**Kick-off memo: pocket diamond size gauge**

Jewellery sales staff need to show a customer how large a diamond of a given weight looks on the hand before a stone is ordered. We will make a pocket diamond size gauge: a hand tool that carries ten reference stones.

**Stones**
- Round brilliants for 2, 1.5, 1, 0.75, 0.5, 0.33, 0.25, 0.20, 0.15 and 0.10 ct.
- Each diameter is within 0.1 mm of the trade rule: 6.5 mm times the cube root of the carat weight.
- They must pass for diamonds at arm's length.

**Use**
- Staff must be able to show one stone alone, or all ten in order of size.
- Any stone can be laid on a finger 20 mm wide with the tool's body clear of it.
- A stone stays where it is put, whichever way the tool is held, and moves with a push of 2 N or less at the stone.
- Expect 30 movements of each stone a day, 300 days a year, for five years, without adjustment.

**Size when put away**
- At most 115 mm long, 15 mm wide and 20 mm thick, over everything that sticks out.
- At most 45 g.
- No stone may project beyond the tool's outline.

**Loads**
- 4 N on any stone, pressed on a hand or wiped, must leave no permanent bend and no loose stone.
- A hard grip of 70 N on the middle of the tool, when put away, must do no damage.

**Environment**
- Shop counter and pocket, skin contact, daily wiping. No surface finish that can wear through.

**Business**
- 10,000 a year.
- Aim for a making cost below 12 US dollars, stones included.

The choice of processes and suppliers is open.

---

**What the hand asks of it**

The size rule gives stones from 8.2 mm (2 ct) down to 3.0 mm (0.10 ct). Two loads govern: 4 N on a stone at the end of whatever carries it, and 70 N of grip on the closed tool. Five years of use is 30 × 300 × 5 = 45,000 movements of each stone.

**Ten stones in a pocket**

1. **A fan of leaves on one pivot.** A fixed bar would be simpler, since the stones add up to only 52 mm side by side, but it can't offer one stone alone. Ten loose sticks can, but they get lost. Ten leaves turning on one pin do both jobs.

2. **Graded leaf lengths.** With leaves of equal length the heads would lie on top of each other, and their heights add up to about 46 mm against the 20 mm allowed. So each leaf is shorter than the one beneath it by about a head's length. Its tip lies over the flat blade below, and the closed stones form one row. The stones sit from 88.5 mm (2 ct, lowest) to 28 mm (0.10 ct, top) from the pivot.

3. **A U-shaped handle, open on both sides.** Its arms cover the stones above and below, and a leaf can leave on either side. Two plates joined by a post would need more pieces and a second joint. The handle is 102 mm long and 11 mm wide, against 9 mm leaf roots and an 8.2 mm stone. The longest leaf ends 2.1 mm short of the inside of the bend.

**Leaves that spring back**

4. **Half-hard stainless 301, in two thicknesses.** The five long leaves are 0.6 mm thick and the five short ones 0.45 mm. Bending is worst at the washer's edge, 4 mm from the pivot. On the 2 ct leaf, 6 × 4 N × 84.5 mm / (8.7 × 0.6²) gives about 650 MPa, against a yield of 760. The 0.33 ct leaf, the longest thin one, comes to nearly the same. At 0.45 mm the 0.75 ct leaf would reach about 810 MPa and stay bent. Leaves of 2 mm would be far stiffer, but ten of them fill the 20 mm limit alone.

5. **Tapered blades.** Each narrows from the 9 mm root to a neck of 3.4 or 3 mm, as the bending moment falls. This saves mass where it isn't needed. Beside the neck, where no other leaf covers it in the fan, each blade carries its carat weight in figures about 1.7 mm high. Without them, staff would have to tell 0.20 from 0.25 ct by 0.3 mm of stone. The figures are struck 0.05 mm deep. Even with that depth taken off the whole width, the 0.33 ct leaf sees only 6 × 4 N × 9.7 mm / (3.7 × 0.4²), about 390 MPa, there.

**Holding a stone without a separate setting**

6. **The head is pressed from the leaf's own tip.** Welded baskets would add ten pieces and ten joints to each tool, 100,000 joints a year, which counts against the cost aim. Instead the tip becomes a round-bottomed V. A notch in each wing cradles the stone and leaves two claws, so four close over the girdle, the stone's widest rim.

7. **Half-hard temper also suits the head.** It bends across the rolling direction at a radius of two thicknesses. Full-hard strip needs about four, or 1.8 mm on the small leaves, yet the smallest stone's seat is only 1.17 mm from the centreline. The stone's point clears the floor by at least 0.35 mm.

8. **Cubic zirconia stones.** They are bought in trade diameters, look like diamond and suit the price.

**Drag that lasts**

9. **A spring, not a squeezed rivet.** Ten leaves and eleven washers vary in total thickness by tenths of a millimetre, and they wear. A rigid clamp would go slack or jam. A coil spring of 4.4 N/mm, compressed 3 mm, presses the stack with 13 N, and 0.1 mm of wear changes that by only 3%. With an assumed friction of 0.3 at 3 mm radius, drag is 2 × 0.3 × 13 × 3 = 23 N mm. The 2 ct leaf's own weight gives under 2 N mm.

10. **Keyed washers.** A 0.2 mm nickel silver washer lies on each side of every leaf. It keeps stainless from rubbing on stainless. Flats on the rivet stop it turning, so a moving leaf can't drag its neighbours beyond about 2° of play.

11. **A shouldered rivet, of phosphor bronze.** The lower arm is riveted tight against a shoulder, so the riveting force never reaches the stack. Nickel silver would match the steel, but the rivet's bare heads touch the hand, and nickel silver gives off nickel, which brings some people out in a rash. Phosphor bronze is also unplated and kind to the leaves, at the price of a warmer colour. The washers can stay nickel silver, since they lie out of reach between the leaves.

12. **A cup round the spring.** The stack is 7.45 mm high in a 12 mm gap. A 4 mm stainless cup fills most of the remaining 4.55 mm, hides the spring, and stops the upper arm after 0.55 mm, just before the coils close.

**A handle that survives a grip**

13. **Hard-rolled 301 strip, 1 mm thick.** Treated as a beam resting freely on the pivot and the bend, 96 mm apart, an arm under 70 N sees at most 70 × 96 / 4 = 1,680 N mm. Divided by 11 × 1² / 6, that is about 920 MPa, well over the half-hard leaves' 760, so the strip is fully hard, which yields at about 965. At 1.5 mm the handle would gain 9 g and take the tool to 49 g. The inside bend radius is 5 mm, because hard strip needs at least four thicknesses.

**Making it at 10,000 a year**

- **Handle:** pierced and parted from strip of its own width, bent across the rolling direction with overbend for springback, then tumbled.
- **Leaves:** ten blanking dies, but only two coils and two forming tools, which keeps tooling cost down. Each die also strikes its leaf's weight mark. Blanked, pressed, tumbled to round all the claws' edges, then brushed on the blade and polished on the claws; the claws close after the stone is in.
- **Washers:** pierced and blanked in one stroke, then tumbled to take burrs off the rubbing faces.
- **Rivet:** cold headed, groove rolled, tumbled; the tail is upset at assembly.
- **Cup:** blanked, drawn in one stroke, trimmed, pierced and tumbled.
- **Spring:** coiled from stainless wire with closed ends.
- **Bought:** the ten stones.

**Putting it together**

1. Lay each stone in its open head and close the claws.
2. On a guide pin of the rivet's section, stack washer, longest leaf, washer, next leaf and so on, stones upward.
3. Add the top washer, cup and spring. Grip the stack by its blades and lift it off the pin.
4. Spring the handle's arms apart with about 1 N and slide the stack in sideways.
5. Push the rivet down from above and upset its tail under the lower arm.
6. Try the drag of every leaf, then close the fan.

**Against the memo**

- **Stone diameters, within 0.1 mm:** met at nominal size; the largest error is 0.05 mm, at 0.15 ct, which leaves about as much again for the supplier's tolerance.
- **Look of the stones:** to be tested with customers.
- **One stone or all ten:** met; each leaf turns right round on its own, and the open fan spreads all ten in order over 95°.
- **20 mm finger:** met; with the leaf square to the handle, the nearest stone's centre is 22.5 mm from the handle's edge, and the finger needs 10.
- **Stays put, moves at 2 N or less:** to be tested. The sum gives 0.8 N at the 0.10 ct stone, and 1.7 N if friction is 0.6.
- **45,000 movements:** to be tested.
- **Length, width, thickness:** met, at 102, 11 and 17.8 mm, rivet heads included.
- **Mass:** met, at 40 g.
- **No stone outside the outline:** met; with the leaves closed in line, the widest stone, 8.2 mm, lies 1.4 mm inside each edge of the 11 mm arms.
- **4 N on a stone:** the blades meet it by calculation; the grip of the claws and the riveted pivot, which the push also pries on, are to be tested.
- **70 N grip:** to be tested. By estimate the arm clears the stones up to about 50 N; at 70 N it rests on the 0.33 ct claws with some 17 N, over four times what a stone is asked to take. Whether claws and stone bear that has to be worked out before release; if they don't, the handle must be made higher, for which 2.2 mm of the allowed thickness is left.
- **No finish to wear through:** met; nothing is plated or coated.
- **Cost:** not costed; prices for the tooling, the pieces, the stones and the assembly work have to be added up before the aim can be called met. One-piece leaves, shared forming tools and unplated metals serve it.

**Trade-offs I accept**

- The long leaves are whippy: the 2 ct leaf bends about 30 mm under 4 N, and springs back.
- Above 0.6 N at that stone (13 × 4 / 88.5) the stack also tilts against its spring, by up to 4°.
- Closed and held level, the 2 ct leaf has only 0.2 mm over the lower arm and may brush it.
- The claw tips stand off the crowns instead of lying on them. There sharp edges would scratch a finger that pushes or wipes the stone, so all of them are rounded by tumbling and polished before the stone goes in. A finger will still feel the tips. The model shows the edges as they are before tumbling.

design.py (build123d, millimetres) builds the pieces and their assembly, and ends with product, the parts list, where each made piece names the folder of its shop programs. Its other words: bodies: what moves as one, the first standing still; joins: how the copies of a body hold; joints: a tree, each at 0 in the pose drawn; holds_by: the pair that keeps a setting, or hand, or load; springs: their two ends; order: each copy with the way it comes from, and how far; show: about six seconds of the product at work; stands: false if it is held, hung or bolted down; set: formed after fitting; yearly: how many are made in a year; spec: the ratings, loads, sizes and flows of such a product.

FILE: design.py
"""Folding diamond size gauge: ten leaves, each with a set stone, on one rivet in a U-shaped handle."""
from functools import cache
from itertools import accumulate
from math import acos, atan2, cos, hypot, radians, sin, sqrt, tan

from build123d import *


# Handle, of hard-rolled strip: its arms spring back from a hand's pinch
HANDLE_L, HANDLE_W, HANDLE_H, HANDLE_T = 102, 11, 14, 1
HANDLE_BEND_R, HANDLE_EDGE_R = 5, 0.2
HANDLE_NOSE = 6  # from the pivot to the round ends
HANDLE_ANGLE = 120

# Leaves, of half-hard strip (yield 760 MPa): they spring back from a fingertip's push.
# Each family has one coil and one forming tool: thickness, neck width, the wings' flare, the claws' bend, the nicks' depth
LONG = (0.6, 3.4, 30, 55, 0.1)
SHORT = (0.45, 3, 20, 40, 0.05)
# From the bottom up, by carat weight: stone diameter, pivot to stone, family, angle in the fan.
# The heads pass each other with 0.6 or more to spare.
SIZES = {
    "2.00": (8.2, 88.5, LONG, 95),
    "1.50": (7.4, 79, LONG, 87),
    "1.00": (6.5, 70.3, LONG, 77.5),
    "0.75": (5.9, 62.5, LONG, 69),
    "0.50": (5.2, 55.5, LONG, 58.5),
    "0.33": (4.5, 49.2, SHORT, 48),
    "0.25": (4.1, 43.5, SHORT, 35.5),
    "0.20": (3.8, 38.2, SHORT, 24.5),
    "0.15": (3.4, 33.2, SHORT, 12),
    "0.10": (3.0, 28, SHORT, 0),
}
ROOT_D, NECK_L = 9, 1.5
ROOT_BACK = 1  # the round root's centre lies this far behind the pivot
HEAD_BEND_R = 2  # in thicknesses: what half-hard strip takes across its rolling direction
CLAW_OUT = 0.3  # a claw's back stands this far beyond the stone
SEAT = 0.39  # in stone diameters: half the gap between the wings at the girdle
NOTCH_SLOPE = 0.75  # of the notch that cradles the pavilion
MARK_SIZE, MARK_GAP, MARK_DEPTH = 2.4, 0.5, 0.05  # the struck carat weight: type size, distance from the neck, depth

# Round brilliant, in stone diameters
TABLE, CROWN, GIRDLE = 0.56, 0.15, 0.03
PAVILION = 0.43
STAR_ANGLE, HALF_ANGLE = 21, 42  # slopes of the star facets and of the half facets beside the girdle
GRAMS_A_CARAT = 0.34  # cubic zirconia weighs 1.7 times as much as diamond

# Pivot
CAP_D, CAP_H, CAP_R = 5, 2.8, 0.5
GROOVE_D, GROOVE_W, GROOVE_Z = 4.6, 0.5, 1.2
DIMPLE_D, DIMPLE_H = 1.6, 0.2
SPACER_D, SPACER_R = 8, 1.2
SPACER_H, SPACER_T = 4, 0.35  # a cup round the spring; its rim stays 0.55 under the upper arm, for the stack's tolerance
PIVOT_HOLE = 3.5  # round, in the leaves and the spacer
KEY_D, KEY_W = 3.7, 2  # with two flats, in the upper arm and the washers
TAIL_HOLE = 2.4  # with the same flats, in the lower arm
RIVET_D, RIVET_W, TAIL_D = PIVOT_HOLE - 0.1, KEY_W - 0.05, TAIL_HOLE - 0.1
SHANK_R, SHOULDER_CHAMFER = 0.2, 0.15
UPSET_D, UPSET_H = 3.6, 1
WASHER_D, WASHER_T = 8, 0.2  # each leaf lies between two
SPRING_D, SPRING_WIRE, SPRING_COILS = 5, 0.6, 3  # 4.4 N/mm, and 3.6 long when solid
SPRING_FREE = 7.2  # pressed in 3: 13 N on the stack, so that a leaf turns at about 25 N mm between dry washers

WASHER_Z = list(accumulate((WASHER_T + t for _, _, (t, *_), _ in SIZES.values()), initial=UPSET_H + HANDLE_T))
LEAF_Z = {carat: z + WASHER_T for carat, z in zip(SIZES, WASHER_Z)}
SPACER_Z = WASHER_Z[-1] + WASHER_T
SPRING_Z = SPACER_Z + SPACER_T
SPRING_L = UPSET_H + HANDLE_H - HANDLE_T - SPRING_Z


class LeafSizes:
    """One leaf's sizes, graded by its stone: x from the pivot, z from the underside."""

    def __init__(self, carat):
        d, x, self.family, self.angle = SIZES[carat]
        self.t, self.neck_w, self.flare, self.claw_bend, nick = self.family
        self.bend_r, self.tip_r = HEAD_BEND_R * self.t, self.t / 2
        self.stone_x, self.head_x = x, x - 2 * d / 3
        self.neck_x = self.head_x - NECK_L
        blade_l = ROOT_BACK + self.neck_x
        self.tangent = atan2(self.neck_w / 2, blade_l) + acos(ROOT_D / 2 / hypot(blade_l, self.neck_w / 2))

        # The girdle crosses the wings at four seats
        seat_y = SEAT * d
        seat_x = sqrt((d / 2) ** 2 - seat_y**2)

        # Across, the head is a V with a round floor; its wings lean out by the flare, up to a knee at the seats
        flare = radians(self.flare)
        self.wing_l = (seat_y - self.bend_r) / sin(flare)
        foot_z = self.t + self.bend_r * (1 - sin(flare))
        self.seat_z = self.t + self.bend_r + self.wing_l * cos(flare)

        # From the side, a wing has two claws: each pinches the girdle in a nick, and hooks over the crown
        claw_x, claw_r, self.claw_h = d / 2 + CLAW_OUT, d / 5, d / 10 + 0.5
        nick_x, nick_z = seat_x + nick, self.seat_z + GIRDLE * d / 2 - self.tip_r / 4
        top = self.seat_z + self.claw_h
        tip_x = nick_x - (top - nick_z) * tan(flare) * seat_y / seat_x  # open claws just let the girdle pass
        self.wing = [  # corners: x, z, radius
            (self.head_x, foot_z, 0),
            (x - claw_x, top, claw_r), (x - tip_x, top, self.tip_r), (x - nick_x, nick_z, self.tip_r),
            (x, nick_z - NOTCH_SLOPE * nick_x, self.bend_r),
            (x + nick_x, nick_z, self.tip_r), (x + tip_x, top, self.tip_r), (x + claw_x, top, claw_r),
            (x + claw_x, top - 1.5 * claw_r, claw_r),
            (x + d / 6, self.t, 0),  # the floor stops short of the next leaf's neck
        ]


def keyed_hole(d):
    with BuildSketch() as hole:
        Circle(d / 2)
        Rectangle(2 * d, KEY_W, mode=Mode.INTERSECT)
    return hole.sketch


def make_handle():
    back = HANDLE_L - HANDLE_NOSE
    with BuildPart() as handle:
        with BuildSketch(Plane.XZ):
            with BuildLine():
                FilletPolyline((-HANDLE_NOSE, 0), (back, 0), (back, HANDLE_H), (-HANDLE_NOSE, HANDLE_H), radius=HANDLE_BEND_R + HANDLE_T)
                offset(amount=HANDLE_T, side=Side.LEFT)
            make_face()
        extrude(amount=HANDLE_W / 2, both=True)
        with BuildSketch(), Locations((back, 0)):  # round ends
            SlotOverall(2 * HANDLE_L, HANDLE_W)
        extrude(amount=HANDLE_H, mode=Mode.INTERSECT)
        across = handle.edges().filter_by(Axis.Y)
        upright = handle.edges().filter_by(Axis.Z).filter_by_position(Axis.X, -HANDLE_NOSE, 0)
        fillet(handle.edges() - across - upright, HANDLE_EDGE_R)
        extrude(keyed_hole(TAIL_HOLE), HANDLE_T, mode=Mode.SUBTRACT)
        extrude(Plane.XY.offset(HANDLE_H) * keyed_hole(KEY_D), -HANDLE_T, mode=Mode.SUBTRACT)
    return handle.part


def make_leaf(carat, closed=True):
    size = LeafSizes(carat)
    t = size.t
    root_x, root_y = ROOT_D / 2 * cos(size.tangent) - ROOT_BACK, ROOT_D / 2 * sin(size.tangent)
    floor = CenterArc((0, t + size.bend_r), size.bend_r + t / 2, 180 + size.flare, 180 - 2 * size.flare)
    with BuildPart() as leaf:
        # Head: floor, wings, and claws that bend inward from the seat
        with BuildSketch(Plane.YZ.offset(size.head_x)):
            with BuildLine():
                wall = PolarLine(floor @ 1, size.wing_l, direction=floor % 1)
                if closed:
                    wall = JernArc(wall @ 1, wall % 1, size.bend_r + t / 2, size.claw_bend)
                PolarLine(wall @ 1, size.claw_h + size.bend_r, direction=wall % 1)
                mirror(about=Plane.YZ)
                add(floor)
            trace(line_width=t)
        extrude(amount=2 * (size.stone_x - size.head_x))
        with BuildSketch(Plane.XZ):
            with BuildLine():
                points = [(x, z) for x, z, _ in size.wing]
                FilletPolyline(points, radius=[r for _, _, r in size.wing[1:-1]])
                Polyline(points[-1], (points[-1][0], 0), (size.head_x, 0), points[0])
            make_face()
        extrude(amount=HANDLE_W, both=True, mode=Mode.INTERSECT)
        # Neck: curls from flat to round
        with BuildSketch(Plane.YZ.offset(size.neck_x)):
            Rectangle(size.neck_w, t, align=(Align.CENTER, Align.MIN))
        with BuildSketch(Plane.YZ.offset(size.head_x)):
            trace(floor, line_width=t)
        loft(ruled=True)
        # Blade: tangents from the round root to the neck
        with BuildSketch():
            with BuildLine():
                root = ThreePointArc((root_x, root_y), (-ROOT_D / 2 - ROOT_BACK, 0), (root_x, -root_y))
                Polyline(root @ 1, (size.neck_x, -size.neck_w / 2), (size.neck_x, size.neck_w / 2), root @ 0)
            make_face()
        extrude(amount=t)
        Hole(PIVOT_HOLE / 2)
        # Weight mark: beside the neck, where no other leaf covers it in the fan
        with BuildSketch(Plane.XY.offset(t)), Locations((size.neck_x - MARK_GAP, 0)):
            Text(carat, MARK_SIZE, align=(Align.MAX, Align.CENTER))
        extrude(amount=-MARK_DEPTH, mode=Mode.SUBTRACT)
    return leaf.part


@cache
def brilliant():
    """A round brilliant of 57 facets and unit diameter, with the girdle's lower edge at z = 0."""
    half, star = tan(radians(HALF_ANGLE)), tan(radians(STAR_ANGLE))
    tiers = [  # count, a corner's radius and height, the facet's turn from that corner, slope, up or down
        (8, 0.5, GIRDLE, 0, 2 * CROWN / (1 - TABLE), 1),
        (8, TABLE / 2, GIRDLE + CROWN, 180 / 8, star, 1),
        (16, 0.5, GIRDLE, 180 / 16, half, 1),
        (8, 0.5, 0, 0, 2 * PAVILION, -1),
        (16, 0.5, 0, 180 / 16, half, -1),
    ]
    with BuildPart() as stone:
        with BuildSketch(Plane.XY.offset(GIRDLE + CROWN)):
            Circle(0.5)
        extrude(amount=-1)
        for count, r, z, turn, slope, up in tiers:
            for k in range(count):
                corner = Vector(r, 0, z).rotate(Axis.Z, k * 360 / count)
                normal = Vector(slope, 0, up).rotate(Axis.Z, k * 360 / count + turn)
                split(bisect_by=Plane(corner, z_dir=normal), keep=Keep.BOTTOM)
    return stone.part


def make_stone(carat):
    return scale(brilliant(), SIZES[carat][0], about=(0, 0, 0))


def make_rivet():
    """As set, with z = 0 at the handle's underside. The lower arm is riveted tight on a shoulder,
    so that the riveter's force and stroke never reach the stack."""
    top = HANDLE_H + CAP_H
    with BuildPart() as rivet:
        with BuildSketch(Plane.XZ) as profile:
            Polygon((0, -UPSET_H), (UPSET_D / 2, -UPSET_H), (UPSET_D / 2, 0), (TAIL_D / 2, 0),
                    (TAIL_D / 2, HANDLE_T), (RIVET_D / 2, HANDLE_T), (RIVET_D / 2, HANDLE_H),
                    (CAP_D / 2, HANDLE_H), (CAP_D / 2, top), (DIMPLE_D / 2, top), (0, top - DIMPLE_H), align=None)
            chamfer(profile.vertices().sort_by_distance((RIVET_D / 2, HANDLE_T))[0], SHOULDER_CHAMFER)
            for corner, radius in [((UPSET_D / 2, -UPSET_H), CAP_R), ((RIVET_D / 2, HANDLE_H), SHANK_R), ((CAP_D / 2, top), CAP_R)]:
                fillet(profile.vertices().sort_by_distance(corner)[0], radius)
        revolve(axis=Axis.Z)
        with BuildSketch(), GridLocations(0, RIVET_W + CAP_D, 1, 2):  # two flats along the shank
            Rectangle(CAP_D, CAP_D)
        extrude(amount=HANDLE_H, mode=Mode.SUBTRACT)
        with BuildSketch(Plane.XY.offset(HANDLE_H + GROOVE_Z)):
            Circle(CAP_D)
            Circle(GROOVE_D / 2, mode=Mode.SUBTRACT)
        extrude(amount=GROOVE_W, mode=Mode.SUBTRACT)
    return rivet.part


def make_washer():
    """Keyed to the handle through the rivet: past the key's 2 degrees of play, a turning leaf can't drag its neighbours."""
    with BuildPart() as washer:
        with BuildSketch():
            Circle(WASHER_D / 2)
            add(keyed_hole(KEY_D), mode=Mode.SUBTRACT)
        extrude(amount=WASHER_T)
    return washer.part


def make_spacer():
    """Stands on the top washer and hides the spring; under a hard pinch its rim stops the upper arm."""
    with BuildPart() as spacer:
        with BuildSketch():
            Circle(SPACER_D / 2)
        extrude(amount=SPACER_H)
        fillet(spacer.edges().sort_by(Axis.Z)[0], SPACER_R)
        offset(amount=-SPACER_T, openings=spacer.faces().sort_by(Axis.Z)[-1])
        Hole(PIVOT_HOLE / 2)
    return spacer.part


def make_spring():
    """At its fitted length, from the spacer's floor to the upper arm."""
    with BuildPart() as spring:
        with BuildSketch():
            Circle(SPRING_D / 2)
            Circle(SPRING_D / 2 - SPRING_WIRE, mode=Mode.SUBTRACT)
        extrude(amount=SPRING_L)
    return spring.part


def leaf_place(carat):
    return Location((0, 0, LEAF_Z[carat]), LeafSizes(carat).angle)


def stone_place(carat):
    size = LeafSizes(carat)
    return leaf_place(carat) * Location((size.stone_x, 0, size.seat_z))


if __name__ == "__main__":
    washer = make_washer()
    assembly = Compound(children=[
        Location((0, 0, UPSET_H), HANDLE_ANGLE) * make_handle(),  # Handle-1
        Location((0, 0, UPSET_H), HANDLE_ANGLE) * make_rivet(),  # Rivet-1
        *[Location((0, 0, z), HANDLE_ANGLE) * washer for z in WASHER_Z],  # Washer
        Location((0, 0, SPACER_Z)) * make_spacer(),  # Spacer-1
        Location((0, 0, SPRING_Z)) * make_spring(),  # Spring-1
        leaf_place("2.00") * make_leaf("2.00"),  # Leaf 2.00 ct-1
        leaf_place("1.50") * make_leaf("1.50"),  # Leaf 1.50 ct-1
        leaf_place("1.00") * make_leaf("1.00"),  # Leaf 1.00 ct-1
        leaf_place("0.75") * make_leaf("0.75"),  # Leaf 0.75 ct-1
        leaf_place("0.50") * make_leaf("0.50"),  # Leaf 0.50 ct-1
        leaf_place("0.33") * make_leaf("0.33"),  # Leaf 0.33 ct-1
        leaf_place("0.25") * make_leaf("0.25"),  # Leaf 0.25 ct-1
        leaf_place("0.20") * make_leaf("0.20"),  # Leaf 0.20 ct-1
        leaf_place("0.15") * make_leaf("0.15"),  # Leaf 0.15 ct-1
        leaf_place("0.10") * make_leaf("0.10"),  # Leaf 0.10 ct-1
        stone_place("2.00") * make_stone("2.00"),  # Stone 2.00 ct-1
        stone_place("1.50") * make_stone("1.50"),  # Stone 1.50 ct-1
        stone_place("1.00") * make_stone("1.00"),  # Stone 1.00 ct-1
        stone_place("0.75") * make_stone("0.75"),  # Stone 0.75 ct-1
        stone_place("0.50") * make_stone("0.50"),  # Stone 0.50 ct-1
        stone_place("0.33") * make_stone("0.33"),  # Stone 0.33 ct-1
        stone_place("0.25") * make_stone("0.25"),  # Stone 0.25 ct-1
        stone_place("0.20") * make_stone("0.20"),  # Stone 0.20 ct-1
        stone_place("0.15") * make_stone("0.15"),  # Stone 0.15 ct-1
        stone_place("0.10") * make_stone("0.10"),  # Stone 0.10 ct-1
    ])

UP = [0, 0, 1]
SPRING_STEEL = {"material": "stainless spring steel 301", "finish": "stainless steel"}  # half-hard in the leaves
NICKEL_SILVER = {"material": "nickel silver", "finish": "nickel silver"}  # white without plating, and doesn't gall on the leaves
PHOSPHOR_BRONZE = {"material": "phosphor bronze", "finish": "bronze"}  # gives off no nickel where the hand touches it
LEAVES = [(k, f"Leaf {carat} ct-1", f"Stone {carat} ct-1") for k, carat in enumerate(SIZES, 1)]
FOLDED = {f"swing {k}": HANDLE_ANGLE - angle for k, (*_, angle) in enumerate(SIZES.values(), 1)}

product = {
    "name": "Folding diamond size gauge",
    "yearly": 10000,
    "pieces": {
        "Handle": {"folder": "handle", **SPRING_STEEL},
        "Rivet": {"folder": "rivet", "set": True, **PHOSPHOR_BRONZE},
        "Washer": {"folder": "washer", **NICKEL_SILVER},
        "Spacer": {"folder": "spacer", "material": "stainless steel 304", "finish": "stainless steel"},
        "Spring": {"folder": "spring", **SPRING_STEEL},
        **{f"Leaf {carat} ct": {"folder": "leaf_" + carat.replace(".", ""), "set": True, **SPRING_STEEL} for carat in SIZES},
        **{f"Stone {carat} ct": {"bought": f"cubic zirconia, round brilliant {d} mm", "material": "cubic zirconia",
                                 "finish": "clear", "grams": round(GRAMS_A_CARAT * float(carat), 2)} for carat, (d, *_) in SIZES.items()},
    },
    "bodies": {"handle": ["Handle-1"], **{f"leaf {k}": [leaf, stone] for k, leaf, stone in LEAVES}},
    "joins": [["Rivet-1", "Handle-1", "stake"],
              *[[leaf, stone, "stake"] for _, leaf, stone in LEAVES]],  # the claws are bent over the girdle, not upset
    # Both sides of the handle are open, so each leaf turns right round; the spring presses it between its washers
    "joints": [{"name": f"swing {k}", "type": "hinge", "on": "handle", "moves": f"leaf {k}", "axis": UP,
                "at": [0, 0, WASHER_Z[k - 1] + WASHER_T], "holds_by": [f"Washer-{k}", leaf]} for k, leaf, _ in LEAVES],
    "springs": [{"copy": "Spring-1", "from": ["handle", [0, 0, SPRING_Z]], "to": ["handle", [0, 0, SPRING_Z + SPRING_L]]}],
    "order": [
        *[{"group": f"set leaf {k}", "steps": [{"put": [leaf]}, {"put": [stone], "from": UP, "travel": 10}]} for k, leaf, stone in LEAVES],
        {"group": "stack", "steps": [  # lined up on a pin of the shank's section, then gripped by the blades and lifted off it
            *[{"put": [copy], "from": UP, "travel": 15} for k, _, _ in LEAVES for copy in (f"Washer-{k}", f"@set leaf {k}")],
            *[{"put": [copy], "from": UP, "travel": 10} for copy in (f"Washer-{len(WASHER_Z)}", "Spacer-1", "Spring-1")]]},
        {"put": ["Handle-1"]},
        {"put": ["@stack"], "from": [1, 0, 0], "travel": 30},  # 1 N springs the arms far enough apart to pass over the free spring
        {"put": ["Rivet-1"], "from": UP, "travel": 20},
    ],
    "show": [
        {"move": FOLDED, "seconds": 1.5},
        {"move": {"swing 3": FOLDED["swing 3"] - 180}, "seconds": 1.5},
        {"move": FOLDED, "seconds": 1.5},
        {"move": dict.fromkeys(FOLDED, 0), "seconds": 1.5},
    ],
    "stands": False,  # held in the hand
    "spec": {
        "grams": 40,
        "work": [{"drive": swing, "by": "finger", "out": swing, "travel": 360} for swing in FOLDED],
        "loads": [{"joint": "swing 1", "newtons": 0.6},
                  *[{"on": stone, "newtons": 4, "way": UP} for _, _, stone in LEAVES],  # pressed on a customer's finger
                  {"on": "Handle-1", "newtons": 70, "way": [0, 0, -1],  # a full pinch on the middle of the arms
                   "at": list(Vector(HANDLE_L / 2, 0, UPSET_H + HANDLE_H).rotate(Axis.Z, HANDLE_ANGLE))}],
    },
}
